Hello,

Our university group studies how machines find their way outdoors. We need an autonomous research robot that drives by itself between GPS points on lawns and campus paths, notices obstacles ahead and plans a way round them. We build two a year, one for each student team.

It has to carry 5 kg of our own sensors under cover, at 0.8 m/s or better, and climb and cross grass slopes of 10 degrees. Stones 30 mm high must pass under it between the wheels. It should run for 1.5 hours at an average of 75 W from a 24 V supply, and charge without being opened.

It travels in a car and goes through lab doors, so please stay within 950 mm long, 550 mm wide and 700 mm high, aerials included. Two of us lift it: 30 kg at most without our sensors.

We have three units that it must take: a GPS receiver, 96 mm across, with a 1 inch x 14 threaded socket; a wireless router of 186 x 135 x 50 mm; and an ultrasonic ranger on a 43 x 20 mm board. GPS and router need open sky.

It works in dust and light rain, never in standing water. A person walking nearby must be able to stop it, and it must also stop if the radio link fails. It then stays put on the slope and never restarts by itself. Visitors should see the electronics without opening it, and a failed drive should come off without lifting the body from the chassis.

Our money is a research grant: a mid-priced machine, not a luxury one. We assume you have the usual prototype shop, with machining, sheet work, welding, woodwork, printing and finishing, and suppliers for castings, mouldings and electronics.

Regards

**Design reasoning**

## What the slope and the lawn ask

I size the structure at the limit: 30 kg plus 5 kg, or 343 N. With the centre of mass an estimated 192 mm behind the drive axle and a third support 575 mm behind it, each of three wheels carries about 115 N. I take three times that, 345 N, as the shock load.

For torque, grass adds a rolling resistance of about 0.08. My sum of the pieces is 25.9 kg, so the laden robot weighs 30.9 kg, or 303 N. Straight up 10 degrees, each 215 mm wheel needs 303 x (0.174 + 0.079) x 0.1075 / 2 = 4.1 N m. Crossing the slope is worse: a castor takes no side force, so the drive wheels must also hold the tail up. At the worst heading one wheel needs 303 x (0.119 + 0.039) x 0.1075 = 5.1 N m.

## Three wheels, and what carries them

| Choice | Taken | Alternative | Why it loses |
|---|---|---|---|
| Steering | Two driven wheels, one castor | Four fixed wheels, steered by skidding | On a 400 mm wheelbase with friction 0.6, a turn needs 0.6 x 343 x 0.2 = 41 N m, or 10.8 N m per side before any slope |
| Wheel support | Own 12 mm axle in two bearings | Wheel on the gearbox's 10 mm shaft | Even with the gearbox against the box wall, the wheel is 66 mm out: 345 x 66 / 98 = 232 MPa in the shaft, and the load goes into the gearbox |
| Body | Rolled sheet on a tube frame | Moulded shell | A mould this long can't be paid back by two a year |
| Payload | Shelf on posts over the frame | Sensors on the 2 mm deck | The deck would carry 5 kg between its tubes, and the room over the batteries would be lost |

## Drives that come off downward

Each 24 V worm gearmotor gives 5.6 N m at 90 rpm, and 9 N m briefly. That is not quite a tenth over 5.1 N m, which rests on estimates, so it isn't yet shown to be enough. At the full 35 kg the worst heading would need 5.8 N m, so torque sets a tighter limit than lifting does: about 28 kg empty.

A 40:1 worm may not lock itself. A spring brake of 0.12 N m on the worm gives at least 0.12 x 40 = 4.8 N m at the wheel with no current. Parking at the worst heading needs 3.88 N m.

An Oldham coupling passes the torque but hardly any of the wheel's load. The 6001 bearings sit 25 mm apart, and the wheel's middle is 30 mm outside the outer one. That bearing sees 345 x 55 / 25 = 760 N, about a third of its static rating. The axle bends to 345 x 30 / 170 = 61 MPa; stainless 303 yields at 190 MPa or more.

The bearing housing reaches into the wheel's dish, which leaves room for both motors between the rails. Its spigot centres a milled bracket, and the bracket's cradle puts the gearbox shaft in line. Each drive hangs under the frame in a 3 mm folded box on four M5 screws. The inner ones enter nuts on the deck, so the body stays where it is.

## Frame and tail

The frame is 525 x 330 mm, of 20 x 20 x 1.5 tube with mitred corners. Sleeves in the tubes keep the bolts from crushing them.

The castor stands 177 mm behind the rear rail's middle, under a 15 mm plywood board, and its wheel can trail 48 mm further back. At the rail's bolt holes the board then sees 345 x 225 / 4800 = 16 MPa, without counting the deck above it. Birch plywood bears some 40 MPa along its grain, but the grade has still to be named. Plywood swells, so no bolt clamps it: sleeves carry the clamp from metal to metal, and rubber washers squeezed from 2.5 to 2 mm hold the wood.

The same four M6 tail bolts screw into the shelf's posts, so the payload stands on the tubes.

## A body that sheds rain and shows its inside

The wall is 1 mm sheet, 311 mm high, curved one way only, so a flat blank can be rolled. A 4 mm clear polycarbonate lid laps it by 2 mm, over a foam gasket. The lid's end screws are 757 mm apart; over 40 K the sheet grows 757 x 0.000065 x 40 = 2 mm. M4 screws in 6 mm holes allow just that, with nothing for the scatter of the holes, so these must grow to 7 mm.

The deck is its floor, with a narrow gap all round and windows over the motors. A fan draws air in through a washable filter under the deck; it leaves by these openings and by nine slots round the tail. Router, GPS receiver, stop aerial and stop button stand on the lid. The ranger sits on a block just ahead of the nose.

The router's case is vented and would take in rain and dust if it stood bare. A clear hood covers it, 8 mm above its top and open below. The hood's edge hangs 6.5 mm below the spare sockets. Two notches in its back let plugs and aerials out; their joints need a wrap of self-fusing tape, which the model lacks so far. Hook-and-loop coins hold the hood, so it needs no holes in the lid.

## Energy, stopping and leads

Two 12 V 7.2 Ah lead batteries hold 173 Wh. At 3 A such batteries give about two thirds of that, or 1.5 hours. They weigh 5 kg, but they are cheap and simple to charge, through a socket on the right rail.

The stop relays and both brakes hang on one chain: drive switch, stop button, radio receiver, holding relay and controller. Any of them cuts the drives and sets the brakes. The holding relay stays out until the operator gives a new start command. The hand transmitter has a latching button too, but a passer-by doesn't carry it, so the robot has its own on the lid, some 500 mm above the ground. It stands ahead of the payload shelf and takes no payload height.

The motors' and encoders' leads pass the deck by its windows, the others in grommets. The router's leads pass the lid in a split gland. Spare cable for the lid hangs in three releasable ties, so the lid can be laid aside while plugged in.

## Materials and processes at two a year

No piece here needs a mould or a die of its own; drilling and welding jigs are enough.

| Pieces | Material | Process and what it asks |
|---|---|---|
| Rails, cross member, longerons | 6063-T6 tube | Sawn, drilled in a jig, TIG welded; each hole passes one wall |
| Frame sleeves; castor sleeves | 6063-T6; stainless 304 | Sawn |
| Deck, drive boxes, covers, tray, shelf | 5052-H32, 2 and 3 mm | Laser, folded where needed; 1 mm more in many of the holes whose place a fold or weld sets |
| Shell wall | 5052-H32, 1 mm | Laser, edges scraped by hand, rolled, painted |
| Tail board, tail block, top rim | Plywood | Router, then varnish or paint |
| Bearing housing, hub cap | 6061-T6 | Turned |
| Motor bracket | 6061-T6 angle | Sawn, milled |
| Axle and spacers; hub | Stainless 303; C45 | Turned; keyways milled or broached |
| Shelf posts | 6061-T6 hexagon | Sawn, drilled and tapped |
| Lid | Polycarbonate | Router |
| Router hood | Polycarbonate, 2 mm | Router, folded along a heated line; front and back bonded in |
| Lid gasket, battery pad | Foam | Cut from sheet |
| GPS stem, sonar block | Acetal | Turned; milled |
| Circuit boards | FR4 | Assembled, varnished |

Bought: gearmotors with brakes and encoders, couplings, bearings, tyres and rims, castor, batteries, computer, fan, filter, compass, radio stop set, switchgear, lamps and fasteners.

## Building and servicing it

1. Weld the frame, set in its sleeves, fit lamps and switches, and lay on the deck.
2. Build each drive on the bench, with the gearmotor last, and bolt it up from below.
3. Add sonar, battery tray, tail board with shelf posts, castor and wheels.
4. Fit electronics and batteries.
5. Screw the wall to its rim, rivet its lap, lower it over the deck, then add shelf, lid, and the router under its hood.

The filter's cover clips off without tools. To change a drive, the lid must be opened to unplug its leads. To change the batteries, lid, payload shelf and strap must all come off.

## Check against the brief

| Target | Verdict |
|---|---|
| 950 x 550 x 700 mm | Met: 856 (castor trailing) x 472 x 633 |
| 30 kg empty | To be tested by weighing: the sum is 25.9 kg, over my budget of 23 kg |
| 5 kg payload under cover | Met: 136 mm of height between shelf and rim; 50 N at the shelf's rear edge, tripled for shock, gives 150 x 112 / 202 = 83 MPa, against a yield of some 160 |
| Drives between GPS points and round obstacles | To be tested; computer, GPS receiver, compass and ranger are aboard, but the driving software must first be written |
| 0.8 m/s | Met: 1.01 m/s at rated speed |
| 10 degree slope | To be tested: 5.1 of 5.6 N m by calculation, which leaves little for rougher grass or a heavier robot: those would need stronger gearmotors; grip too. Even parked, the worst wheel holds 40 N on 99 N, a friction of 0.4; the load that the slope takes off it must still be worked out |
| Stones of 30 mm | Met: 37 mm under the castor's fork, 45 mm under the drive boxes |
| 24 V; charging while closed | Met: two 12 V batteries in series, socket outside on the rail |
| 1.5 h at 75 W | To be tested; little in hand: 115 against 113 Wh, with nothing for age or cold, so larger batteries are needed |
| Stop, hold, no self-restart | Button for a passer-by met: it is on the lid, and a walk of some 1.4 m/s overtakes the robot's 1.01 m/s. Holding torque met: 4.8 against 3.88 N m; the tyres' grip and the chain to be tested |
| Dust and light rain | To be tested, on the router too: its hood reaches 6.5 mm below the spare sockets, but dust, heat and radio range under it need a test |
| Customer's three units; open sky | Met: 1 inch x 14 stem, and places to the given sizes; only the clear hood is above the router, and nothing above the GPS |
| Electronics in view | Met in part: the clear lid shows them, but the shelf hides the batteries and most of the computer, and router and stop button hide part of the boards. To ask the buyer: is that enough for visitors? |
| Drive off with the body in place | Met: its four M5 screws are all undone from outside the body |
| Mid-priced | Not costed |

Weak spots that stay open: the body is open to splashes from below, so the deck's windows need splash guards; and in the sun its inside may run some 10 K above the air, to be worked out with the filter's drag and set against the limits of computer and batteries.

Two more can hurt someone, so each needs its rule:

- One ranger sees only ahead, and a turn swings the tail. The controller must bar reversing and turn slowly, at a speed to be set by test; it has no such rule yet.
- The safe edges of wall and deck depend on handwork. Before the wall is painted and the deck fitted, a cloth is drawn along them, and they are scraped again where it snags.

Open points, none of them settled in the model that follows:

- Holding up its release: the turning speed, the costing, the changes and sums asked for above, and the tests named in the table.
- Not holding it up: the buyer's answer on the view.

design.py (build123d, millimetres) builds the pieces and their assembly, and ends with product, the parts list, where each made piece names the folder of its shop programs. Its other words: bodies: what moves as one, the first standing still; joins: how the copies of a body hold; joints: a tree, each at 0 in the pose drawn; holds_by: the pair that keeps a setting, or hand, or load; rolls: how it runs on the floor; cables: drawn only; order: each copy with the way it comes from, and how far; show: about six seconds of the product at work; along: threaded on before the wire is fixed; carries: the load of its use; yearly: how many are made in a year; spec: the ratings, loads, sizes and flows of such a product; drives: what moves each axis; tools: tool points with their payload; tolerances: datums, sizes and fits that matter, by piece. Part 1 of 4:

FILE: design.py
"""An autonomous outdoor research robot: two driven wheels, a tail castor, and a sheet shell on a tube frame.

The robot drives toward -x. Its left side is -y; of two copies, the first is the left one.
"""

import math

from build123d import *


SIDES = (-1, 1)
UP, DOWN = (Align.CENTER, Align.CENTER, Align.MIN), (Align.CENTER, Align.CENTER, Align.MAX)
CLEAR = {3: 3.4, 4: 4.5, 5: 5.5, 6: 6.6, 8: 9}  # clearance holes, ISO 273
LOOSE = 1  # more on a hole whose place a welded, rolled or folded piece sets
SHEET, SHEET_R, THICK, THICK_R = 2, 2, 3, 3  # the usual and the stronger sheet, each with its inside bend radius
DECK_BREAK, WALL_BREAK = 0.3, 0.2  # on the cut edges of the two sheets that are too large to tumble

# Wheels: tyre 2.50-4, at its size when pumped up, on a split rim
TYRE_D, TYRE_W, TREAD_DEEP, TREAD_BLOCKS, TREAD_GAP = 215, 62, 4, 44, 4.5
BEAD_D, RIM_W, RIM_D, RIM_T = 100, 48, 126, 1.5
AXLE_Z, WHEEL_Y = TYRE_D / 2, 205
WHEEL_TURN, VALVE_R, VALVE_Z = 210, 42, 7
KEY_TURN = 90  # the keys lie on top and the coupling's slot upright
WHEEL_PCD, PILOT_D = 65, 39

# Frame
TUBE, TUBE_WALL = 20, 1.5
FRAME_FRONT, FRAME_REAR, FRAME_HALF = -117, 408, 165
FRAME_Z = AXLE_Z + 30  # underside
FRAME_MID, FRAME_TOP = FRAME_Z + TUBE / 2, FRAME_Z + TUBE
FRAME_X, FRAME_L = (FRAME_FRONT + FRAME_REAR) / 2, FRAME_REAR - FRAME_FRONT
RAIL_Y, FRONT_X, REAR_X = FRAME_HALF - TUBE / 2, FRAME_FRONT + TUBE / 2, FRAME_REAR - TUBE / 2
CROSS_X, LONGERON_Y = 185, 20
SLEEVE_D, SLEEVE_WALL, SLEEVE_L, SLEEVE_PLAY = {5: 9, 6: 10, 8: 12}, 1.5, TUBE - TUBE_WALL, 0.2  # set in from below, so that the bolts don't crush the tubes
LONGERON_X, LONGERON_L = (FRONT_X + CROSS_X) / 2, CROSS_X - FRONT_X - TUBE
APRON_L, APRON_FRONT, APRON_REAR = REAR_X - CROSS_X - TUBE, 10, 35
CORNER_L, CORNER_FRONT, CORNER_REAR = 67, 25, 3
VENT_X, VENT_D = -87, 10
RAIL_DRAIN_XS, RAIL_DRAIN_D = (-96, 170, 380), 6  # rain that enters a side rail leaves it ahead of the switchgear
RAIL_RIVET_D, RAIL_RIVET_HOLE, TOP_RIVET_XS, SIDE_RIVET_X = 2.4, 2.5, (-68, 222), -103  # on the right rail
LAMP_YS, LAMP_D = (-128, -112, 112, 128), 8
TOGGLE_XS, FUSE_XS, SOCKET_XS = (257, 342), (232, 317), (209, 294)  # on the right rail: drives, then electronics
TOGGLE_D, FUSE_D, SOCKET_D, PANEL_PLAY = 6, 12, 8, 0.2
TOGGLE_TAGS, TOGGLE_PIVOT, TOGGLE_TILT = (-4.7, 0), 6.9, 12.5
LAMP_BODY, FUSE_BODY, SOCKET_BODY = (16, 7, 18), (11, 10.5, 22), (8, 6.5, 9)  # behind the panel: thread's length, body's diameter, and its end
SMALL_WAY, LARGE_WAY = 14, 16.5  # through the inner wall, for a nut with its tube or peg spanner, or a toggle's case
COVER_IN, COVER_OUT, COVER_SCREW_Y, COVER_PLAY, WEEP_D = 76, 150, 105, 0.5, 4  # the pan under the switchgear
COVER_BOLTS = [(x, COVER_SCREW_Y) for x in (CROSS_X, REAR_X)]

# Drive boxes
BOX_T, BOX_R = 3, 4
BOX_IN, BOX_OUT = 32, 142  # from the centre line to the outer faces of the two walls
BOX_Y, BOX_HALF = (BOX_IN + BOX_OUT) / 2, (BOX_OUT - BOX_IN) / 2
BOX_FRONT, BOX_REAR, BOX_TAIL = -90, 105, 162
BOX_FLOOR = 45
BOX_STEP, BOX_PLAY = 100, 0.1
BOX_BOLT_XS, DRAIN_XS, DRAIN_D = (-55, 65), (-70, 85), 5
ACCESS_D = 12  # in the floor, for the gearbox's screws and their driver

# Worm gearmotor 24 V, 40:1, one with its shaft on the left and one on the right
MOTOR_Y, GEAR_W, GEAR_FRONT, GEAR_REAR, GEAR_FOOT = 68.5, 44, -28, 33, 31
WORM_Z, CAN_D, CAN_END, BRUSH_END, ENCODER_END, ENCODER_D = 29, 63, 118, 149, 157, 40
BRAKE_D, BRAKE_L = 37, 32  # spring-applied, on the worm's free end
MOTOR_SHAFT_D, MOTOR_SHAFT_L = 10, 20
GEAR_PITCH, GEAR_HOLES_X = (40, 20), 5  # four M5 in its foot
MOTOR_LEAD_X, ENCODER_LEAD_X, BRAKE_LEAD_X = 127, 153, -40

# Motor bracket, milled from angle 100 x 65 x 8
ANGLE_L, ANGLE_H, ANGLE_T, BRACKET_T, BRACKET_W = 100, 65, 8, 6, 76
BRACKET_Y, BRACKET_L, BRACKET_Z = BOX_OUT - BOX_T, ANGLE_L - ANGLE_T + BRACKET_T, -GEAR_FOOT - BRACKET_T
CRADLE_FROM, CRADLE_R, BRACKET_SCREW_X, BRACKET_TAP = 43, 6, 31, 4

# Axle and bearings 6001, each place measured from the centre line
AXLE_D, AXLE_PLAY, COLLAR_D, COLLAR_L, KEY_W, KEY_DEEP, KEYWAY_DEEP = 12, 0.03, 16, 4, 4, 2.5, 1.8
SEAT_D, KEY_SEAT_W = AXLE_D + 0.01, KEY_W - 0.02  # k6 under the bearings, P9 round the keys
BEARING_D, BEARING_W, BEARING_YS = 28, 8, (146, 171)
COUPLING_D, COUPLING_HUB, COUPLING_DISC = 30, 14, 7
COUPLING_Y = MOTOR_Y + GEAR_W / 2 + MOTOR_SHAFT_L + 0.5 + COUPLING_DISC / 2
AXLE_IN, AXLE_OUT = COUPLING_Y + COUPLING_DISC / 2 + 0.5, 206
KEYS = ((126, 10), (196, 16))  # place and length of the coupling's and the hub's key
AXLE_TAP, AXLE_TAP_DEEP, AXLE_TAP_DRILL, AXLE_DRILL_DEEP, AXLE_CENTRE_D = 5, 13, 4.2, 17, 6.5
HOUSING_D, HOUSING_L, HOUSING_PCD, HOUSING_WAY, HOUSING_RELIEF, RELIEF_DEEP = 50, 41, 40, 19, 24, 1
HOUSING_FOOT = 2  # chamfer round the seating face, which clears the bend of the box's flange
SPIGOT_BORE, SPIGOT_PLAY, SPIGOT_L = 24, 0.04, BOX_T + BRACKET_T - 0.5
SPIGOT_D = SPIGOT_BORE - SPIGOT_PLAY
GROOVE_D, GROOVE_W, CIRCLIP_T, END_PLAY = 29.4, 1.3, 1.2, 0.2  # DIN 472, 28 x 1.2
GROOVE_Y = BEARING_YS[1] + BEARING_W + END_PLAY
HUB_Y, HUB_END, HUB_BOSS_D, HUB_FLANGE_D, HUB_FLANGE_T, CAP_T = 185, 207, 28, 84, 6, 5
HUB_SEAT = WHEEL_Y - RIM_T
SPACER_D, SPACER_BORE = 16, 12.2
BEARING_SPACER_L, HUB_SPACER_L = BEARING_YS[1] - BEARING_YS[0] - BEARING_W, HUB_Y - BEARING_YS[1] - BEARING_W
LEAD_IN, CSK_D, CSK_M4 = 0.5, 11.2, 9  # chamfer on bores and shaft ends; countersinks for ISO 10642 M5 and M4

# Tail board and plate castor. The plate is a stock size; the tail board lies at the height of the castor, 122.5
TAIL_FRONT, TAIL_END, TAIL_T, TAIL_HALF, TAIL_END_HALF = 165, 626, 15, 75, 54
TAIL_Z, TAIL_BOLT_Y = FRAME_Z - TAIL_T, 52
TAIL_BOLTS = [(x, s * TAIL_BOLT_Y) for x in (CROSS_X, REAR_X) for s in SIDES]
# Sleeves carry each bolt's clamp through the plywood, metal to metal; a rubber washer round each, squeezed by a fifth, holds the wood as it swells and shrinks
CUSHION_D, CUSHION_T, CUSHION_GAP = {6: 18, 8: 20}, 2.5, 2
TAIL_SLEEVE_Z, TAIL_HOLE, CASTOR_HOLE = TAIL_Z - CUSHION_GAP, SLEEVE_D[6] + LOOSE, SLEEVE_D[8] + SLEEVE_PLAY
TAIL_SLEEVE_L, CASTOR_SLEEVE_L = FRAME_Z + SLEEVE_L - TAIL_SLEEVE_Z, FRAME_TOP - TAIL_Z
TAIL_BLOCK, TAIL_BLOCK_T = (102, 85), TUBE - CUSHION_GAP
CASTOR_X, CASTOR_D, CASTOR_W, CASTOR_TRAIL, CASTOR_TURN = 575, 100, 34, 48, -93
CASTOR_PLATE, CASTOR_PLATE_R, CASTOR_HOLES, CASTOR_T, RACE_D, RACE_H = (100, 85), 8, (80, 60), 2.5, 62, 11
CASTOR_BOLTS = [(CASTOR_X + a * CASTOR_HOLES[0] / 2, b * CASTOR_HOLES[1] / 2) for a in SIDES for b in SIDES]

# Shell: a half-round nose, then on each flank (flat, radius, angle), and the tail's arc on the centre line
NOSE_X, SHELL_HALF, SHELL_H, SHELL_T = -17, 148, 311, 1
FLANK = ((125, 1800, 7), (24, 1000, 11), (24, 200, 22), (2, None, None))
SHELL_TOP = FRAME_TOP + SHELL_H
LAP_FROM, LAP_TO, LAP_GAP = 30, 38, 0.04  # degrees from the nose, on the right
LAP_RIVET, LAP_SHIFT = (LAP_FROM + LAP_TO) / 2, (SHELL_T + LAP_GAP) / 2
RIVET_D, RIVET_HOLE, SEAM_ZS = 4, 4.1, (176, 220, 280, 340, 400)
FOOT_XS, FOOT_W, FOOT_H, FOOT_L, FOOT_SCREW, FOOT_RIVET_Z = (95, 339, 550), 20, 26, 42, 32, SEAM_ZS[0]  # angles inside the wall
LOUVRE, LOUVRE_Z, LOUVRES, LOUVRE_TURN = (4, 26), 425, 9, 7  # outlet slots round the tail, just under the rim
LID_T, LID_LAP, LID_HOLE = 4, 2, 6  # it laps over the wall, so that rain drips off outside
LID_TOP = SHELL_TOP + LID_T
GASKET_INSET, GASKET_T, REBATE_INSET, REBATE_DEEP = 6, 5, 6.5, 3.4  # squeezed by 32% when the lid seats on the rim
RING_T, RING_INSET, RING_NOSE = 18, 23, 7  # the top rim; its opening's nose lies RING_NOSE further aft
RING_Z, RING_GAP = SHELL_TOP - RING_T, 0.2  # all round, for paint and sealant
RING_SCREW_Z, RING_PILOT, RING_PILOT_DEEP, RING_SCREW_HOLE = 459, 2.5, 13, 4.5
RING_SCREW_ANGLES, RING_SCREW_XS = (0, -LAP_RIVET, LAP_RIVET, -58, 58, -81, 81), (38, 190, 339, 475, 595)
LID_SCREW_XS, LID_SCREW_ENDS, LID_SCREW_INSET, LID_WASHER_T = (-2, 440), (-145, 612), 14, 2
INSERT_D, INSERT_L, INSERT_HOLE, INSERT_DEEP = 8, 10, 6.5, 13
CLIP_XS, CLIP_Z, CLIP_RISE, CLIP_BORE = (50, 339, 550), 235, 10, 13
TIE_XS, TIE_INSET, TIE_EYE, TIE_EYE_T, TIE_W, TIE_T, TIE_BORE = (24, 515, 140), 12, 14, 2, 4.8, 1.2, 14  # under the rim on the right, for the lid's spare cable
TIE_DROP = TIE_EYE_T + TIE_BORE / 2

# On the lid
GPS_X, GPS_D, GPS_H, GPS_MOUNT_D = 537, 96, 59, 35
STEM_D, STEM_PITCH, STEM_L, STEM_BORE, STEM_RELIEF = 25.4, 1.814, 20, 12, 22.5  # marine mount, 1 inch x 14
STEM_HEAD_D, STEM_HEAD_H, STEM_HOLE, STEM_LEAD_IN = 38, 46, 26, 1.5
STEM_SLOT, STEM_SLOT_Z = (6, 15), -17  # in the front of its head
STEM_RING_D, STEM_RING_CORD, RING_GROOVE_W, RING_GROOVE_DEEP = 32, 2, 3, 1.5  # O-ring 30 x 2 in the lid's underside, squeezed by a quarter
ROUTER_AT, ROUTER_TURN = (29, -25), 39  # the middle of its front
ROUTER_W, ROUTER_L, ROUTER_H, ROUTER_SIDE, ROUTER_BELLY, ROUTER_BEZEL = 186, 135, 50, 43, 12, 34
ROUTER_FOOT, ROUTER_PAD_T, ROUTER_PORT_Z = 24, 1.5, 27
ROUTER_PORTS, ROUTER_SPARES, ROUTER_PLUG_L, ROUTER_LEADS = (-46, 44), (-31, -16, -1, 14), 14, (4, 3.5)  # Ethernet, then supply
ROUTER_FEET = [(s * (ROUTER_W - ROUTER_FOOT) / 2, y) for s in SIDES for y in (ROUTER_FOOT / 2 + 2, ROUTER_L - ROUTER_FOOT / 2)]
AERIALS, AERIAL_L = ((-66, -6), (66, 2)), 132  # place along the back, and lean
GLAND_AT, GLAND_LOOP, GLAND_PITCH = (-16, ROUTER_L + 16), 26, 6  # behind the router; its leads loop round to it
GLAND_D, GLAND_THREAD_L, GLAND_FLATS, GLAND_HEX, GLAND_H, GLAND_BORE, GLAND_NUT = 20, 11, 25, 6, 15, 14, (26, 6)
GLAND_LIP, GLAND_WASHER_T, GLAND_SEAT, GLAND_GRIP = 1, 1.2, 1, 0.4  # the cap's lip; the washer, free and squeezed; the insert's holes are so much under the leads
STUB_AT, STUB_D, STUB_H, STUB_STUD_D, STUB_STUD_L = (18, ROUTER_L + 15), 18, 45, 12, 10  # the radio stop's aerial, behind the router
HOOD_HALF, HOOD_H, HOOD_T, HOOD_YS, HOOD_EDGE = 97, 60, 2, (-8, 139), 16  # over the router; its back passes between case and aerials
HOOD_FOOT, HOOD_LEG_W, HOOD_LEG_YS, HOOD_NOTCH_X, HOOD_NOTCH = 21, 22, (25, 100), 56, (38, 36)  # the notches let out plugs and aerials
HOOD_FEET = [(s * (HOOD_HALF + 12), y) for s in SIDES for y in HOOD_LEG_YS]
BUTTON_AT, BUTTON_D, BUTTON_BODY, BUTTON_NUT, BUTTON_RING = (145, -30), 22, (14, 20, 40), (27, 5), (60, 1)  # the stop button, ahead of the payload shelf

# Sonar under the nose
SONAR_Z, SONAR_BOARD, SONAR_EYE_D, SONAR_EYE_Y, SONAR_EYE_L = 144.5, (43, 20), 16, 11.5, 13  # Devantech SRF05
SONAR_HOLES, SONAR_TAP, SONAR_TAP_DRILL = ((19, -7.5), (-19, 7.5)), 2.5, 2.05  # M2.5 in its holes of 3.2 leaves room for their scatter
BLOCK_L, BLOCK_W, BLOCK_TOP, BLOCK_TONGUE, BLOCK_BOLT_Y = 51, 48, 19, 6, 15
BROW_L, BROW_T = 3, 1.8  # sheds the nose's run-off ahead of the board's upper edge
BLOCK_POCKET, BLOCK_POCKET_R, BLOCK_POCKET_DEEP = (30, 14), 3.5, 22
BLOCK_SLOT_W, BLOCK_SLOT_DEEP, BLOCK_SLOT_X, BLOCK_SLOT_END = 8, 16, -31, -8  # open below: it drains the pocket, and the lead goes in with its plug on
BLOCK_DRAIN_D, BLOCK_DRAIN_X = 5.5, -46  # through the pocket's floor, just behind the board
BLOCK_TAP_DEEP, BLOCK_DRILL_DEEP = 8, 11

# Deck, batteries and electronics
DECK_INSET, DECK_TOP = 2, FRAME_TOP + SHEET
MOTOR_WINDOW, MOTOR_WINDOW_X = (134, 52), 95
CLINCH = {4: (5.4, 7.9), 5: (6.4, 8.7)}  # shank and body of self-clinching nuts
LAMP_GROMMETS, SONAR_GROMMET, PANEL_GROMMET = [(-45, s * 116) for s in SIDES], (-131, 58), (256, 104)
SMALL_GROMMET, LARGE_GROMMET = (20, 15, 25), (25, 19, 31)  # hole, bore and flange; the small one passes a JST XH plug of four poles or a VH of two
BATTERY, BATTERY_X, BLADE_X, BLADE_Y = (151, 65, 94), 286, -63, 20  # 12 V 7.2 Ah, blades 6.3
BATTERY_Z = DECK_TOP + SHEET
TRAY_L, TRAY_H, TRAY_PLAY, TRAY_TAB_W, TRAY_RELIEF = REAR_X - CROSS_X + TUBE, 30, 1, 70, 3
TRAY_X, BATTERY_YS = (CROSS_X + REAR_X) / 2, [s * BATTERY[1] / 2 for s in SIDES]
STRAP_W, STRAP_HALF, STRAP_FOOT, STRAP_SCREW_Y, PAD_T, PAD_GAP = 26, 72, 26, 88, 10, 7
STRAP_H = SHEET + BATTERY[2] + PAD_GAP + THICK
PLATE_FRONT, PLATE_REAR, PLATE_HALF, PLATE_EAR, PLATE_EAR_HALF = -98, 168, 100, 26, 122
BUFFER_D, BUFFER_H, BUFFER_STUD = 15, 15, 10
BUFFERS = [(x, s * y) for x, y in ((-84, 76), (155, 110)) for s in SIDES]
PLATE_Z = DECK_TOP + BUFFER_H
PLATE_GROMMETS = [(x, s * MOTOR_Y) for x in (MOTOR_LEAD_X, ENCODER_LEAD_X) for s in SIDES]
STANDOFF_D, STANDOFF_L, PCB_T, PCB_R, PCB_EDGE, PCB_HOLE = 4.2, 10, 1.6, 2, 4, 3.2
PCB_Z = PLATE_Z + STANDOFF_L
POWER_SIZE, POWER_AT = (92, 104), (118, 0)
DRIVER_SIZE, DRIVER_ATS = (64, 70), [(34, s * 58) for s in SIDES]
CONTROLLER_SIZE, CONTROLLER_AT = (68, 100), (-39, 0)
XT60_PITCH, MEGA_PITCH, MINI_PITCH, MSTB_PITCH, MSTB_H, VH_PITCH, XH_PITCH, PH_PITCH = 7.2, 5.7, 4.2, 5.08, 10.2, 3.96, 2.5, 2
# Upright keyed sockets on the boards: x, y and the way in which their pins count
POWER_PLUGS = {"battery": (38, 27, 90), "drive fuse": (17, 42, 180), "right driver": (-38, 34, 270), "left driver": (-38, 18, 270),
               "charger": (38, 8, 270), "logic switch": (38, -4, 0), "bench": (38, -16, 270), "drive switch": (38, -28, 270),
               "receiver": (26, -45, 0), "computer": (11, -45, 0), "gps": (-1, -45, 0), "router": (-13, -45, 0), "fan": (-25, -45, 0), "controller": (-39, -10, 270),
               "right brake": (0, 2, 180), "left brake": (-16, 2, 180), "stop button": (-8, 45, 0)}
MEGA_PEG_D, MEGA_PEG_BACK, MEGA_PEG_PITCH = 3, 3.18, 12.34  # the two pegs of the drive fuse's Mega-Fit socket
DRIVER_PLUGS = {"supply": (8, 0, 270), "motor": (26, 0, 270), "signal": (-27, 0, 270)}
CONTROLLER_PLUGS = {"supply": (28, 0, 270), "right encoder": (28, 16, 270), "left encoder": (28, -16, 270), "right driver": (28, 32, 270), "left driver": (28, -32, 270),
                    "right lamps": (-6, 44, 0), "left lamps": (-6, -44, 0), "serial": (10, -44, 0), "compass": (-28, -24, 270), "sonar": (-28, 0, 270)}
COMPUTER, COMPUTER_X, COMPUTER_HOLES, COMPUTER_RISE, PILLAR_THREAD = (101, 115, 27), 461, (76, 129), 40, 8
COMPUTER_Z, COMPUTER_PORTS = DECK_TOP + COMPUTER_RISE, {"supply": 30, "gps": 10, "ethernet": -10, "usb": -30}  # across its front
FAN_SIDE, FAN_T, FAN_PITCH, FAN_BORE, FAN_HUB, FAN_STRUT, FAN_BLADES = 80, 25, 71.5, 76.4, 35, 3, 7  # under the computer, blowing up
FILTER_SIDE, FILTER_H, FILTER_WALL, FILTER_GUARD_T, FILTER_MAT_T, FILTER_BORE, FILTER_RIB = 86, 10, 1.5, 4, 4.5, 76, 2  # under the deck, on the fan's screws
SHELF_FRONT, SHELF_WAIST, SHELF_REAR, SHELF_HALF, SHELF_REAR_HALF = 170, 420, 510, 75, 58  # carries the payload, and shades batteries and computer
SHELF_NUT_PITCH, POST_FLATS, POST_L, POST_TAP, POST_TAP_DEEP, POST_TAP_DRILL, POST_DRILL_DEEP = (50, 80), 16, 150, 6, 18, 5, 22
SHELF_Z = BATTERY_Z + POST_L
RECEIVER, RECEIVER_AT, RECEIVER_HOLES, SMA_H = (50, 36, 22), (236, -102), (62, 0), 9
MAIN_FUSE, MAIN_FUSE_AT, MAIN_FUSE_HOLES = (22, 14, 26), (221, 92), (34, 0)
EAR_T = 2
COMPASS_X, COMPASS, COMPASS_HOLE_Y, COMPASS_DROP, COMPASS_PILOT, COMPASS_PILOT_DEEP = 618, (18, 26), 9.5, 5, 2, 10


def sin(angle):
    return math.sin(math.radians(angle))


def cos(angle):
    return math.cos(math.radians(angle))


def grid(at, size):
    """The corners of a rectangle about a point; two points if it has no width."""
    return sorted({(at[0] + a * size[0] / 2, at[1] + b * size[1] / 2) for a in SIDES for b in SIDES})


def ring_of_four(pcd, turn=0):
    return [(pcd / 2 * cos(angle + turn), pcd / 2 * sin(angle + turn)) for angle in range(45, 360, 90)]


def pcb_holes(size, at=(0, 0)):
    return grid(at, (size[0] - 2 * PCB_EDGE, size[1] - 2 * PCB_EDGE))


def outline(items):
    """A sketch through corners (x, y) and arcs (three points), joined by straight lines."""
    runs = [item if isinstance(item[0], tuple) else (item,) for item in items]
    with BuildSketch() as sketch:
        with BuildLine():
            for run, following in zip(runs, runs[1:] + runs[:1]):
                if len(run) == 3:
                    ThreePointArc(*run)
                if math.dist(run[-1], following[0]) > 1e-6:
                    Line(run[-1], following[0])
        make_face()
    return sketch.sketch


def backwards(items):
    return [item[::-1] if isinstance(item[0], tuple) else item for item in reversed(items)]


def bent_section(points, thickness, radius):
    """The section of a sheet whose middle runs through points, with square bends of that inside radius."""
    corners = [Vector(point) for point in points]
    ways = [(b - a).normalized() for a, b in zip(corners, corners[1:])]
    reach, faces = radius + thickness / 2, []
    for half in (thickness / 2, -thickness / 2):
        aside = [Vector(-way.Y, way.X) * half for way in ways]
        face = [tuple(corners[0] + aside[0])[:2]]
        for k, corner in enumerate(corners[1:-1]):
            centre = corner + (ways[k + 1] - ways[k]) * reach
            start, end = corner - ways[k] * reach + aside[k], corner + ways[k + 1] * reach + aside[k + 1]
            middle = centre + (corner - centre).normalized() * (start - centre).length
            face.append(tuple(tuple(point)[:2] for point in (start, middle, end)))
        faces.append([*face, tuple(corners[-1] + aside[-1])[:2]])
    return outline(faces[0] + backwards(faces[1]))


def turned_section(items):
    """A half section (r, z) to revolve about z."""
    return Plane.XZ * outline(items)


# The shell's plan. An arc is (centre x, centre y, radius, from, to); its angles run clockwise from +y.

def flank_arcs(rows):
    x, y, heading, arcs = NOSE_X, SHELL_HALF, 0, []
    for flat, radius, turn in rows:
        x, y = x + flat * cos(heading), y - flat * sin(heading)
        radius, turn = radius or y / cos(heading), turn or 180 - 2 * heading
        arcs.append((x - radius * sin(heading), y - radius * cos(heading), radius, heading, heading + turn))
        heading += turn
        x, y = arcs[-1][0] + radius * sin(heading), arcs[-1][1] + radius * cos(heading)
    return arcs + [(cx, -cy, radius, 180 - end, 180 - start) for cx, cy, radius, start, end in arcs[-2::-1]]


def arc_points(arcs, inset):
    return [tuple((cx + (radius - inset) * sin(a), cy + (radius - inset) * cos(a)) for a in (start, (start + end) / 2, end)) for cx, cy, radius, start, end in arcs]


def wall_arcs(start, end):
    """The wall from an angle right of the nose, all round, to another. Its nose is a spiral, so that the ends lap."""
    return [(NOSE_X, LAP_SHIFT, SHELL_HALF - LAP_SHIFT, start - 90, 0), *flank_arcs(FLANK), (NOSE_X, LAP_SHIFT, SHELL_HALF + LAP_SHIFT, 180, 270 + end)]


def plan(inset):
    return outline(arc_points([*flank_arcs(FLANK), (NOSE_X, 0, SHELL_HALF, 180, 360)], inset))


def rim_outline():
    """Follows the wall's inside, with a ramp ahead of the lap."""
    return outline(arc_points(wall_arcs(LAP_FROM - 1, LAP_FROM - 9), SHELL_T + RING_GAP))


def rim_opening():
    rows = (*FLANK[:2], (FLANK[2][0], None, None))
    return outline(arc_points([*flank_arcs(rows), (NOSE_X + RING_NOSE, 0, SHELL_HALF, 180, 360)], RING_INSET))


def facing(point, normal):
    """A place on an upright face: z out of it, y up."""
    return Location(Plane(origin=point, x_dir=Vector(0, 0, 1).cross(Vector(normal)), z_dir=normal))


def on_flank(x, side, z, inset=0):
    for cx, cy, radius, start, end in flank_arcs(FLANK):
        if x <= cx + radius * sin(end):
            heading = max(start, math.degrees(math.asin((x - cx) / radius)))
            y = cy + radius * cos(heading) + (cx + radius * sin(heading) - x) * sin(heading) / cos(heading)
            return facing((x, side * y, z), (sin(heading), side * cos(heading), 0)) * Pos(0, 0, -inset)


def on_nose(angle, z):
    radius = SHELL_HALF + (LAP_SHIFT if angle < LAP_TO else -LAP_SHIFT)
    return facing((NOSE_X - radius * cos(angle), LAP_SHIFT + radius * sin(angle), z), (-cos(angle), sin(angle), 0))


def on_tail(angle, z):
    x, _, radius, _, _ = flank_arcs(FLANK)[len(FLANK) - 1]
    return facing((x + radius * cos(angle), radius * sin(angle), z), (cos(angle), sin(angle), 0))


def xy(place):
    return place.position.X, place.position.Y


GEAR_HOLES = grid((GEAR_HOLES_X, 0), GEAR_PITCH)
CRADLE_HOLES = [(s * x, BRACKET_Y - MOTOR_Y + y) for x, y in GEAR_HOLES for s in SIDES]
BRACKET_TAPS = [(s * BRACKET_SCREW_X, 0) for s in SIDES]
HUB_HOLES = ring_of_four(WHEEL_PCD, WHEEL_TURN - KEY_TURN)
SEAM_RIVETS = [on_nose(LAP_RIVET, z) for z in SEAM_ZS]
FOOT_RIVETS = [on_flank(x, s, FOOT_RIVET_Z) for x in FOOT_XS for s in SIDES]
FEET = [on_flank(x, s, DECK_TOP, SHELL_T) * Rot(-90, 0, 0) for x in FOOT_XS for s in SIDES]
CLIPS = [on_flank(x, s, CLIP_Z, SHELL_T) * Rot(0, 180, 0) for s in SIDES for x in CLIP_XS]
RING_SCREWS = [on_nose(angle, RING_SCREW_Z) for angle in RING_SCREW_ANGLES] + [on_flank(x, s, RING_SCREW_Z) for x in RING_SCREW_XS for s in SIDES]
LID_SCREWS = [(x, 0) for x in LID_SCREW_ENDS] + [xy(on_flank(x, s, 0, LID_SCREW_INSET)) for x in LID_SCREW_XS for s in SIDES]
COMPASS_SCREWS = grid((COMPASS_X, 0), (0, 2 * COMPASS_HOLE_Y))
ROUTER = Pos(*ROUTER_AT, LID_TOP + ROUTER_PAD_T) * Rot(0, 0, ROUTER_TURN)
ROUTER_GLAND, STUB = xy(ROUTER * Pos(GLAND_AT)), xy(ROUTER * Pos(STUB_AT))
TIES = [on_flank(x, 1, RING_Z, TIE_INSET) * Rot(90, 0, 0) for x in TIE_XS]
TIE_SCREWS = [xy(tie * Pos(TIE_EYE)) for tie in TIES]
OUTER_BOLTS = [(x, s * RAIL_Y) for s in SIDES for x in BOX_BOLT_XS]
INNER_BOLTS = [(x, s * LONGERON_Y) for s in SIDES for x in BOX_BOLT_XS]
SONAR_BOLTS = [(FRONT_X, s * BLOCK_BOLT_Y) for s in SIDES]
FROM_BELOW = INNER_BOLTS + SONAR_BOLTS + COVER_BOLTS  # into nuts on the deck, so that the shell stays on when a drive, the sonar or the pan comes off
M5_PLACES = [xy(foot * Pos(0, FOOT_SCREW)) for foot in FEET] + grid((BATTERY_X, 0), (0, 2 * STRAP_SCREW_Y))
EAR_PLACES = grid(RECEIVER_AT, RECEIVER_HOLES) + grid(MAIN_FUSE_AT, MAIN_FUSE_HOLES)
PILLARS, FAN_SCREWS = grid((COMPUTER_X, 0), COMPUTER_HOLES), grid((COMPUTER_X, 0), (FAN_PITCH, FAN_PITCH))
M4_PLACES = EAR_PLACES + PILLARS + BUFFERS
DECK_GROMMETS = [*LAMP_GROMMETS, SONAR_GROMMET]
SHELF_NUTS = [(BATTERY_X + k * SHELF_NUT_PITCH[0], s * SHELF_NUT_PITCH[1] / 2) for k in (-1, 0, 1) for s in SIDES]
STANDOFFS = [hole for size, at in ((POWER_SIZE, POWER_AT), *((DRIVER_SIZE, at) for at in DRIVER_ATS), (CONTROLLER_SIZE, CONTROLLER_AT)) for hole in pcb_holes(size, at)]


# Frame. A tube lies along x; a hole passes one wall, and is (where it enters, its way, diameter).

def down_hole(x, d):
    return (x, 0, TUBE / 2), (0, 0, -1), d


def side_hole(x, d, side):
    return (x, side * TUBE / 2, 0), (0, -side, 0), d


def up_hole(x, d):
    return (x, 0, -TUBE / 2), (0, 0, 1), d


def bolt_holes(xs, bolt):
    """The bolt's hole in the upper wall, and its sleeve's in the lower."""
    return [hole for x in xs for hole in (down_hole(x, bolt + LOOSE), up_hole(x, SLEEVE_D[bolt] + SLEEVE_PLAY))]


def panel_holes(xs, d, way):
    """A panel part's hole in the outer wall, and the way to its back in the inner."""
    return [hole for x in xs for hole in (side_hole(x, d + PANEL_PLAY, 1), side_hole(x, way, -1))]


RAIL_HOLES = [*bolt_holes([x - FRAME_X for x in BOX_BOLT_XS], 5), down_hole(VENT_X - FRAME_X, VENT_D), *(up_hole(x - FRAME_X, RAIL_DRAIN_D) for x in RAIL_DRAIN_XS)]
RIVET_HOLES = [*(down_hole(x - FRAME_X, RAIL_RIVET_HOLE) for x in TOP_RIVET_XS), side_hole(SIDE_RIVET_X - FRAME_X, RAIL_RIVET_HOLE, 1)]
PANEL_HOLES = [hole for xs, d, way in ((SOCKET_XS, SOCKET_D, SMALL_WAY), (FUSE_XS, FUSE_D, LARGE_WAY), (TOGGLE_XS, TOGGLE_D, LARGE_WAY))
               for hole in panel_holes([x - FRAME_X for x in xs], d, way)]
TAIL_HOLES = bolt_holes([s * TAIL_BOLT_Y for s in SIDES], 6)
TUBES = {  # length, the side to which the mitres open (0: square ends), holes
    "left rail": (FRAME_L, -1, RAIL_HOLES),
    "right rail": (FRAME_L, 1, RAIL_HOLES + PANEL_HOLES + RIVET_HOLES),
    "front rail": (2 * FRAME_HALF, 1, [*panel_holes(LAMP_YS, LAMP_D, SMALL_WAY), *bolt_holes([y for _, y in SONAR_BOLTS], 5)]),
    "rear rail": (2 * FRAME_HALF, 1, TAIL_HOLES + bolt_holes([-COVER_SCREW_Y], 5)),
    "cross member": (2 * (FRAME_HALF - TUBE), 0, TAIL_HOLES + bolt_holes([COVER_SCREW_Y], 5)),
    "longeron": (LONGERON_L, 0, bolt_holes([x - LONGERON_X for x in BOX_BOLT_XS], 5)),
}


def frame_tube(length, mitre, holes):
    with BuildPart() as tube:
        with BuildSketch(Plane.YZ):
            Rectangle(TUBE, TUBE)
            Rectangle(TUBE - 2 * TUBE_WALL, TUBE - 2 * TUBE_WALL, mode=Mode.SUBTRACT)
        extrude(amount=length / 2, both=True)
        if mitre:
            for end in SIDES:
                split(bisect_by=Plane(origin=(end * (length - TUBE) / 2, 0, 0), z_dir=(-end, mitre, 0)))
        for at, way, d in holes:
            with Locations(Plane(origin=at, z_dir=way)):
                Cylinder(d / 2, TUBE / 2, align=UP, mode=Mode.SUBTRACT)
    return tube.part


def make_left_rail():
    return frame_tube(*TUBES["left rail"])


def make_right_rail():
    return frame_tube(*TUBES["right rail"])


def make_front_rail():
    return frame_tube(*TUBES["front rail"])


def make_rear_rail():
    return frame_tube(*TUBES["rear rail"])


def make_cross_member():
    return frame_tube(*TUBES["cross member"])


def make_longeron():
    return frame_tube(*TUBES["longeron"])


def sleeve(d, bore, length):
    with BuildPart() as part:
        Cylinder(d / 2, length, align=UP)
        Hole(bore / 2)
    return part.part


def make_small_sleeve():
    return sleeve(SLEEVE_D[5], SLEEVE_D[5] - 2 * SLEEVE_WALL, SLEEVE_L)


def make_large_sleeve():
    return sleeve(SLEEVE_D[6], SLEEVE_D[6] - 2 * SLEEVE_WALL, TAIL_SLEEVE_L)


def make_castor_sleeve():
    return sleeve(SLEEVE_D[8], SLEEVE_D[8] - 2 * SLEEVE_WALL, CASTOR_SLEEVE_L)


def filler(length, front, rear):
    """Closes the gap between a side rail and the shell."""
    with BuildPart() as apron:
        extrude(outline([(0, 0), (0, -front), (length, -rear), (length, 0)]), SHEET / 2, both=True)
    return apron.part


def make_apron():
    return filler(APRON_L, APRON_FRONT, APRON_REAR)


def make_corner_plate():
    return filler(CORNER_L, CORNER_FRONT, CORNER_REAR)


def make_panel_cover():
    """A pan under the bay behind the switchgear, so that spray and grass can't reach its terminals"""
    with BuildPart() as cover:
        section = bent_section([(COVER_IN + SHEET / 2, TUBE - COVER_PLAY), (COVER_IN + SHEET / 2, -SHEET / 2), (COVER_OUT, -SHEET / 2)], SHEET, SHEET_R)
        extrude(Plane.YZ * section, APRON_L / 2 - COVER_PLAY, both=True)
        with BuildSketch():
            with Locations((0, COVER_OUT)):
                RectangleRounded(TRAY_L, COVER_OUT - COVER_IN - 3 * SHEET - SHEET_R, 3, align=(Align.CENTER, Align.MAX))
        extrude(amount=-SHEET)
        with Locations(*[(x - TRAY_X, y) for x, y in COVER_BOLTS]):
            Hole((CLEAR[5] + LOOSE) / 2)
        with Locations((0, COVER_IN + TUBE)):
            Hole(WEEP_D / 2)
    return cover.part


def deck_blank():
    """The fan draws through its filter from over the tail board, which keeps splashes off it. Clean air leaves by the gap round the deck, its windows and the tail's slots"""
    holes = ((TAIL_BOLTS, CLEAR[6]), (CASTOR_BOLTS, CLEAR[8]), (M5_PLACES + FROM_BELOW, CLINCH[5][0]), (M4_PLACES, CLINCH[4][0]),
             (DECK_GROMMETS, SMALL_GROMMET[0]), ([PANEL_GROMMET], LARGE_GROMMET[0]), (FAN_SCREWS, CLEAR[4]), ([(COMPUTER_X, 0)], FILTER_BORE))
    with BuildPart() as deck:
        extrude(plan(DECK_INSET), SHEET, dir=(0, 0, 1))
        with BuildSketch():
            with Locations(*[(MOTOR_WINDOW_X, s * MOTOR_Y) for s in SIDES]):
                RectangleRounded(*MOTOR_WINDOW, 6)
            for places, d in holes:
                with Locations(*places):
                    Circle(d / 2)
        extrude(amount=SHEET, mode=Mode.SUBTRACT)
    return deck.part


def deck_edges(face):
    """What a hand meets on one face of the deck: its outline, and the windows, which are larger than any grommet."""
    return [face.outer_wire(), *(wire for wire in face.inner_wires() if wire.length > math.pi * LARGE_GROMMET[2])]


def make_deck():
    blank = deck_blank()
    with BuildPart() as deck:
        add(blank)
        chamfer([edge for face in deck.faces().filter_by(Axis.Z) for wire in deck_edges(face) for edge in wire.edges()], DECK_BREAK)
    return deck.part


def make_tail_board():
    half = [(TAIL_FRONT, TAIL_HALF), (FRAME_REAR, TAIL_HALF), (TAIL_END, TAIL_END_HALF)]
    with BuildPart() as board:
        extrude(outline([(x, -y) for x, y in half] + half[::-1]), TAIL_T, dir=(0, 0, 1))
        corners = board.edges().filter_by(Axis.Z).group_by(Axis.X)
        fillet(corners[0] + corners[-1], 3)
        for places, d in ((TAIL_BOLTS, TAIL_HOLE), (CASTOR_BOLTS, CASTOR_HOLE)):
            with Locations(*places):
                Hole(d / 2)
    return board.part


def make_tail_block():
    """Fills the gap between tail board and deck over the castor's whole plate"""
    with BuildPart() as block:
        with BuildSketch():
            RectangleRounded(*TAIL_BLOCK, CASTOR_PLATE_R)
        extrude(amount=TAIL_BLOCK_T)
        with Locations(*grid((0, 0), CASTOR_HOLES)):
            Hole(CASTOR_HOLE / 2)
    return block.part


# Drive unit. The box's origin is on the axle, midway between its walls.

def make_right_drive_box():
    top, floor, step = FRAME_Z - AXLE_Z, BOX_FLOOR - AXLE_Z, BOX_STEP - AXLE_Z
    flange, wall = FRAME_HALF - BOX_Y, BOX_HALF - BOX_T / 2
    half = [(flange, top - BOX_T / 2), (wall, top - BOX_T / 2), (wall, floor + BOX_T / 2)]
    with BuildPart() as box:
        extrude(Plane.YZ.offset(BOX_FRONT) * bent_section([(-y, z) for y, z in half] + half[::-1], BOX_T, BOX_R), BOX_TAIL - BOX_FRONT, dir=(1, 0, 0))
        with BuildSketch(Plane.XZ) as notch:  # the step under the motor's can
            Polygon((BOX_REAR, floor - 1), (BOX_TAIL + 1, floor - 1), (BOX_TAIL + 1, 0), (BOX_TAIL, 0), (BOX_TAIL, step), (BOX_REAR, step), align=None)
            corners = notch.vertices().filter_by_position(Axis.Y, step - 0.1, step + 0.1).sort_by(Axis.X)
            fillet(corners[0], SHEET_R)
            fillet(notch.vertices().sort_by_distance((BOX_TAIL, step))[0], SHEET_R + SHEET)
        extrude(amount=flange, both=True, mode=Mode.SUBTRACT)
        with BuildSketch(Plane.XZ):
            Circle((SPIGOT_BORE + LOOSE) / 2)
            with Locations(*ring_of_four(HOUSING_PCD), *BRACKET_TAPS):
                Circle(CLEAR[4] / 2)
        extrude(amount=-BOX_HALF, mode=Mode.SUBTRACT)
        with Locations(*[(x, y - BOX_Y) for x in BOX_BOLT_XS for y in (LONGERON_Y, RAIL_Y)]):
            Hole(CLEAR[5] / 2)
        with Locations(*[(x, 0) for x in DRAIN_XS]):
            Hole(DRAIN_D / 2)
        with Locations(*[(x, MOTOR_Y - BOX_Y + y) for x, y in GEAR_HOLES]):
            Hole(ACCESS_D / 2)
    return box.part


def make_left_drive_box():
    right = make_right_drive_box()
    with BuildPart() as box:
        add(right)
        mirror(about=Plane.XZ, mode=Mode.REPLACE)
    return box.part


def box_inside():
    """The room between the box's walls, from its floor to its flanges."""
    with BuildSketch() as sketch:
        Rectangle(2 * (BOX_HALF - BOX_T - BOX_PLAY), FRAME_Z - BOX_FLOOR - BOX_T, align=(Align.CENTER, Align.MIN))
        fillet(sketch.vertices().group_by(Axis.Y)[0], BOX_R)
    return Plane.YZ * sketch.sketch


def make_box_front():
    with BuildPart() as front:
        extrude(box_inside(), SHEET, dir=(1, 0, 0))
    return front.part


def make_box_step():
    base = BOX_FLOOR + BOX_T
    shelf, tail = BOX_STEP - base + SHEET / 2, BOX_TAIL - BOX_REAR - SHEET / 2
    with BuildPart() as step:
        extrude(Plane.XZ * bent_section([(-SHEET / 2, 0), (-SHEET / 2, shelf), (tail, shelf), (tail, FRAME_Z - base)], SHEET, SHEET_R), BOX_HALF, both=True)
        extrude(box_inside(), BOX_TAIL, both=True, mode=Mode.INTERSECT)
    return step.part


def make_motor_bracket():
    """The bore takes the housing's spigot, and the gearbox sits in the cradle with its back against the rear fence: that puts its shaft on the axle's line.

    The origin is on the axle, in the face that lies on the box's wall. One bracket serves both sides.
    """
    shelf, top = BRACKET_Z + ANGLE_T, BRACKET_Z + ANGLE_H
    with BuildPart() as bracket:
        extrude(Plane.YZ * outline([(0, BRACKET_Z), (BRACKET_L, BRACKET_Z), (BRACKET_L, shelf), (BRACKET_T, shelf), (BRACKET_T, top), (0, top)]), BRACKET_W / 2, both=True)
        with BuildSketch(Plane.XY.offset(-GEAR_FOOT)):
            with Locations((0, CRADLE_FROM)):
                RectangleRounded(2 * GEAR_REAR, BRACKET_L, CRADLE_R, align=(Align.CENTER, Align.MIN))
        extrude(amount=ANGLE_T, mode=Mode.SUBTRACT)
        level = bracket.edges().filter_by_position(Axis.Z, shelf - 0.1, shelf + 0.1)
        chamfer(level.filter_by_position(Axis.X, -GEAR_REAR - 0.1, GEAR_REAR + 0.1).filter_by_position(Axis.Y, CRADLE_FROM - 0.1, BRACKET_L), LEAD_IN)
        with Locations(*CRADLE_HOLES):
            Hole(CLEAR[5] / 2)
        with Locations(Plane.XZ):
            CounterSinkHole(SPIGOT_BORE / 2, SPIGOT_BORE / 2 + LEAD_IN, BRACKET_T, counter_sink_angle=90)
            with Locations(*ring_of_four(HOUSING_PCD), *BRACKET_TAPS):
                Hole(BRACKET_TAP / 2, BRACKET_T)
    return bracket.part


def make_bearing_housing():
    """Both bearings go in from the wheel's side; the shoulder takes thrust inward, the circlip outward."""
    seat, groove, bore, c = BEARING_YS[0] - BOX_OUT, GROOVE_Y - BOX_OUT, BEARING_D / 2, LEAD_IN
    with BuildPart() as housing:
        revolve(turned_section([
            (HOUSING_WAY / 2, -SPIGOT_L), (SPIGOT_D / 2 - c, -SPIGOT_L), (SPIGOT_D / 2, c - SPIGOT_L), (SPIGOT_D / 2, 0),
            (HOUSING_D / 2 - HOUSING_FOOT, 0), (HOUSING_D / 2, HOUSING_FOOT), (HOUSING_D / 2, HOUSING_L - c), (HOUSING_D / 2 - c, HOUSING_L),
            (bore + c, HOUSING_L), (bore, HOUSING_L - c), (bore, groove + GROOVE_W), (GROOVE_D / 2, groove + GROOVE_W), (GROOVE_D / 2, groove), (bore, groove),
            (bore, seat), (HOUSING_RELIEF / 2, seat), (HOUSING_RELIEF / 2, seat - RELIEF_DEEP), (HOUSING_WAY / 2, seat - RELIEF_DEEP)]), Axis.Z)
        with Locations(*ring_of_four(HOUSING_PCD)):
            Hole(CLEAR[4] / 2)
    return housing.part


def make_axle():
    """z = 0 is the collar's face against the inner bearing. The keyways lie at +x."""
    seat_end, slim, c = BEARING_YS[1] + BEARING_W - BEARING_YS[0], (AXLE_D - AXLE_PLAY) / 2, LEAD_IN
    inner, outer = AXLE_IN - BEARING_YS[0], AXLE_OUT - BEARING_YS[0]
    with BuildPart() as axle:
        revolve(turned_section([
            (0, inner), (slim - c, inner), (slim, inner + c), (slim, -COLLAR_L), (COLLAR_D / 2, -COLLAR_L), (COLLAR_D / 2, 0), (SEAT_D / 2, 0),
            (SEAT_D / 2, seat_end), (slim, seat_end + c), (slim, outer - c), (slim - c, outer), (0, outer)]), Axis.Z)
        with Locations((0, 0, outer)):
            Cylinder(AXLE_TAP / 2, AXLE_TAP_DEEP, align=DOWN, mode=Mode.SUBTRACT)
            Cylinder(AXLE_TAP_DRILL / 2, AXLE_DRILL_DEEP, align=DOWN, mode=Mode.SUBTRACT)
            Cone(0, AXLE_CENTRE_D / 2, AXLE_CENTRE_D * cos(30), align=DOWN, mode=Mode.SUBTRACT)  # 60 degree centre
        with BuildSketch(Plane.YZ.offset(AXLE_D / 2 - KEY_DEEP)):
            for y, length in KEYS:  # DIN 6885 A, 4 x 4
                with Locations((0, y - BEARING_YS[0])):
                    SlotOverall(length, KEY_SEAT_W, rotation=90)
        extrude(amount=KEY_DEEP, mode=Mode.SUBTRACT)
    return axle.part


def make_bearing_spacer():
    return sleeve(SPACER_D, SPACER_BORE, BEARING_SPACER_L)


def make_hub_spacer():
    return sleeve(SPACER_D, SPACER_BORE, HUB_SPACER_L)


def make_hub():
    """z = 0 is the face on which the rim seats."""
    back, front, bore, c = HUB_Y - HUB_SEAT, HUB_END - HUB_SEAT, AXLE_D / 2, LEAD_IN
    with BuildPart() as hub:
        revolve(turned_section([
            (bore + c, back), (HUB_BOSS_D / 2 - c, back), (HUB_BOSS_D / 2, back + c), (HUB_BOSS_D / 2, -HUB_FLANGE_T),
            (HUB_FLANGE_D / 2, -HUB_FLANGE_T), (HUB_FLANGE_D / 2, -c), (HUB_FLANGE_D / 2 - c, 0),
            (PILOT_D / 2, 0), (PILOT_D / 2, front - c), (PILOT_D / 2 - c, front), (bore, front), (bore, back + c)]), Axis.Z)
        with Locations(*HUB_HOLES):
            Hole(CLEAR[8] / 2)
        Box(bore + KEYWAY_DEEP, KEY_W, -2 * back, align=(Align.MIN, Align.CENTER, Align.CENTER), mode=Mode.SUBTRACT)
    return hub.part


def make_hub_cap():
    with BuildPart() as cap:
        Cylinder(PILOT_D / 2, CAP_T, align=UP)
        chamfer(cap.edges().group_by(Axis.Z)[-1], LEAD_IN)
        with Locations((0, 0, CAP_T)):
            CounterSinkHole(CLEAR[5] / 2, CSK_D / 2, counter_sink_angle=90)
    return cap.part


# Shell. These pieces have their origin over the axle's middle, at their own underside.

def rolled_wall():
    arcs = wall_arcs(LAP_FROM, LAP_TO)
    with BuildPart() as wall:
        extrude(outline(arc_points(arcs, 0) + backwards(arc_points(arcs, SHELL_T))), SHELL_H, dir=(0, 0, 1))
        for places, d in ((SEAM_RIVETS + FOOT_RIVETS, RIVET_HOLE), (RING_SCREWS, RING_SCREW_HOLE)):
            with Locations(*[Pos(0, 0, -FRAME_TOP) * place for place in places]):
                Cylinder(d / 2, 8 * SHELL_T, mode=Mode.SUBTRACT)
        with BuildSketch(*[Plane(on_tail((k - (LOUVRES - 1) / 2) * LOUVRE_TURN, LOUVRE_Z - FRAME_TOP)) for k in range(LOUVRES)]):
            SlotOverall(LOUVRE[1], LOUVRE[0], rotation=90)
        extrude(amount=4 * SHELL_T, both=True, mode=Mode.SUBTRACT)
    return wall.part


def make_shell_wall():
    """Both rims and the tail's slots are broken inside and out, and each end of the lap on its open face."""
    blank, level = rolled_wall(), LOUVRE_Z - FRAME_TOP
    with BuildPart() as wall:
        add(blank)
        rims = wall.faces().filter_by(Axis.Z).edges()
        slots = wall.edges().filter_by_position(Axis.Z, level - LOUVRE[1] / 2, level + LOUVRE[1] / 2)
        ends = wall.faces().filter_by(lambda face: math.isclose(face.area, SHELL_H * SHELL_T, rel_tol=0.01))
        inner, *_, outer = ends.edges().filter_by(Axis.Z).sort_by_distance((NOSE_X, LAP_SHIFT, SHELL_H / 2))
        chamfer([inner, outer, *(edge for edge in rims + slots if edge.length > 1.5 * SHELL_T)], WALL_BREAK)
    return wall.part

def make_shell_foot():
    with BuildPart() as foot:
        extrude(Plane.YZ * bent_section([(THICK / 2, FOOT_H), (THICK / 2, THICK / 2), (FOOT_L, THICK / 2)], THICK, THICK_R), FOOT_W / 2, both=True)
        fillet(foot.edges().filter_by(Axis.Y).group_by(Axis.Z)[-1] + foot.edges().filter_by(Axis.Z).group_by(Axis.Y)[-1], 3)
        with Locations((0, FOOT_SCREW)):
            Hole((CLEAR[5] + LOOSE) / 2)
        with Locations(Plane.XZ * Pos(0, FOOT_RIVET_Z - DECK_TOP)):
            Hole(RIVET_HOLE / 2)
    return foot.part


RING_PILOTS = [Pos(0, 0, -RING_Z) * place * Pos(0, 0, -SHELL_T - RING_GAP) for place in RING_SCREWS]


def make_top_rim():
    with BuildPart() as rim:
        extrude(rim_outline(), RING_T - REBATE_DEEP, dir=(0, 0, 1))
        extrude(plan(REBATE_INSET), RING_T, dir=(0, 0, 1))
        extrude(rim_opening(), RING_T, dir=(0, 0, 1), mode=Mode.SUBTRACT)
        with Locations(*RING_PILOTS):
            Hole(RING_PILOT / 2, RING_PILOT_DEEP)
        with Locations(*[(x, y, RING_T) for x, y in LID_SCREWS]):
            Hole(INSERT_HOLE / 2, INSERT_DEEP)
        with Locations(*COMPASS_SCREWS):
            Cylinder(COMPASS_PILOT / 2, COMPASS_PILOT_DEEP, align=UP, mode=Mode.SUBTRACT)
        with Locations(*TIE_SCREWS):
            Cylinder(RING_PILOT / 2, RING_PILOT_DEEP, align=UP, mode=Mode.SUBTRACT)
    return rim.part


def make_lid_gasket():
    """Lies along the wall, so that the rim and its inserts are on the dry side. Narrow and soft (3 kPa), since the lid spans far between its screws."""
    with BuildPart() as gasket:
        extrude(rim_outline(), GASKET_T, dir=(0, 0, 1))
        extrude(plan(GASKET_INSET), GASKET_T, dir=(0, 0, 1), mode=Mode.SUBTRACT)
    return gasket.part


def make_lid():
    """The screw holes leave room for the sheet to grow in the sun; sealing washers close them."""
    with BuildPart() as lid:
        extrude(plan(-LID_LAP), LID_T, dir=(0, 0, 1))
        for places, d in ((LID_SCREWS, LID_HOLE), ([(GPS_X, 0)], STEM_HOLE), ([ROUTER_GLAND], GLAND_D + PANEL_PLAY), ([STUB], STUB_STUD_D + PANEL_PLAY), ([BUTTON_AT], BUTTON_D + PANEL_PLAY)):
            with Locations(*places):
                Hole(d / 2)
        with BuildSketch():
            with Locations((GPS_X, 0)):
                Circle((STEM_RING_D + RING_GROOVE_W) / 2)
                Circle((STEM_RING_D - RING_GROOVE_W) / 2, mode=Mode.SUBTRACT)
        extrude(amount=RING_GROOVE_DEEP, mode=Mode.SUBTRACT)
    return lid.part


def make_router_hood():
    """A folded sheet on four feet, with front and back bonded in. The origin is the router's."""
    front, back = HOOD_YS
    half = [(HOOD_HALF + HOOD_FOOT, HOOD_T / 2), (HOOD_HALF, HOOD_T / 2), (HOOD_HALF, HOOD_H - HOOD_T / 2)]
    section = Plane.XZ * bent_section([(-x, z) for x, z in half] + half[::-1], HOOD_T, HOOD_T)
    stations = [front, *(y + s * HOOD_LEG_W / 2 for y in HOOD_LEG_YS for s in SIDES), back]
    with BuildPart() as hood:
        extrude(Pos(0, front) * section, back - front, dir=(0, 1, 0))
        for start, end in zip(stations[::2], stations[1::2]):  # open below, but for the legs
            with Locations((0, start, 0)):
                Box(3 * HOOD_HALF, end - start, HOOD_EDGE, align=(Align.CENTER, Align.MIN, Align.MIN), mode=Mode.SUBTRACT)
        ends = hood.edges().filter_by(Axis.Z).group_by(Axis.X)
        fillet(ends[0] + ends[-1], 3)
        with Locations((0, front + HOOD_T / 2, HOOD_EDGE), (0, back - HOOD_T / 2, HOOD_EDGE)):
            Box(2 * HOOD_HALF - HOOD_T / 2, HOOD_T, HOOD_H - HOOD_EDGE - 0.75 * HOOD_T, align=UP)
        with Locations(*[(s * HOOD_NOTCH_X, back, 0) for s in SIDES]):
            Box(HOOD_NOTCH[0], 4 * HOOD_T, HOOD_NOTCH[1], align=UP, mode=Mode.SUBTRACT)
    return hood.part


def make_gps_stem():
    """A hollow thumb screw that draws the dome's mount down on the lid."""
    with BuildPart() as stem:
        revolve(turned_section([
            (STEM_BORE / 2, -STEM_HEAD_H), (STEM_HEAD_D / 2, -STEM_HEAD_H), (STEM_HEAD_D / 2, 0), (STEM_RELIEF / 2, 0), (STEM_RELIEF / 2, LID_T - 1),
            (STEM_D / 2, LID_T - 1), (STEM_D / 2, STEM_L - STEM_LEAD_IN), (STEM_D / 2 - STEM_LEAD_IN, STEM_L), (STEM_BORE / 2, STEM_L)]), Axis.Z)
        with BuildSketch(Plane.YZ):
            with Locations((0, STEM_SLOT_Z)):
                SlotOverall(STEM_SLOT[1], STEM_SLOT[0], rotation=90)
        extrude(amount=-STEM_HEAD_D / 2, mode=Mode.SUBTRACT)
    return stem.part


def make_sonar_block():
    """The origin is on the front rail's lower front edge; the tongue lies under the rail."""
    face = Plane.YZ.offset(-BLOCK_L).shift_origin((-BLOCK_L, 0, SONAR_Z - FRAME_Z))
    brow = [(-BLOCK_L - BROW_L, BLOCK_TOP), (-BLOCK_L - BROW_L, BLOCK_TOP - BROW_T), (-BLOCK_L, BLOCK_TOP - BROW_T)]
    with BuildPart() as block:
        extrude(Plane.XZ * outline([(-BLOCK_L, -BLOCK_TONGUE), (TUBE, -BLOCK_TONGUE), (TUBE, 0), (0, 0), (0, BLOCK_TOP), *brow]), BLOCK_W / 2, both=True)
        with Locations(*[(x - FRAME_FRONT, y) for x, y in SONAR_BOLTS]):
            Hole(CLEAR[5] / 2)
        with BuildSketch(face):
            RectangleRounded(*BLOCK_POCKET, BLOCK_POCKET_R)
        extrude(amount=BLOCK_POCKET_DEEP, mode=Mode.SUBTRACT)
        with Locations(*[face * Pos(hole) for hole in SONAR_HOLES]):
            Cylinder(SONAR_TAP / 2, BLOCK_TAP_DEEP, align=UP, mode=Mode.SUBTRACT)
            Cylinder(SONAR_TAP_DRILL / 2, BLOCK_DRILL_DEEP, align=UP, mode=Mode.SUBTRACT)
        with BuildSketch(Plane.XY.offset(-BLOCK_TONGUE)):
            with Locations((BLOCK_SLOT_X, BLOCK_SLOT_END + BLOCK_W / 2)):
                SlotCenterToCenter(BLOCK_W, BLOCK_SLOT_W, rotation=90)
        extrude(amount=BLOCK_SLOT_DEEP, mode=Mode.SUBTRACT)
        with Locations((BLOCK_DRAIN_X, 0, -BLOCK_TONGUE)):
            Cylinder(BLOCK_DRAIN_D / 2, BLOCK_TONGUE + SONAR_Z - FRAME_Z, align=UP, mode=Mode.SUBTRACT)
    return block.part
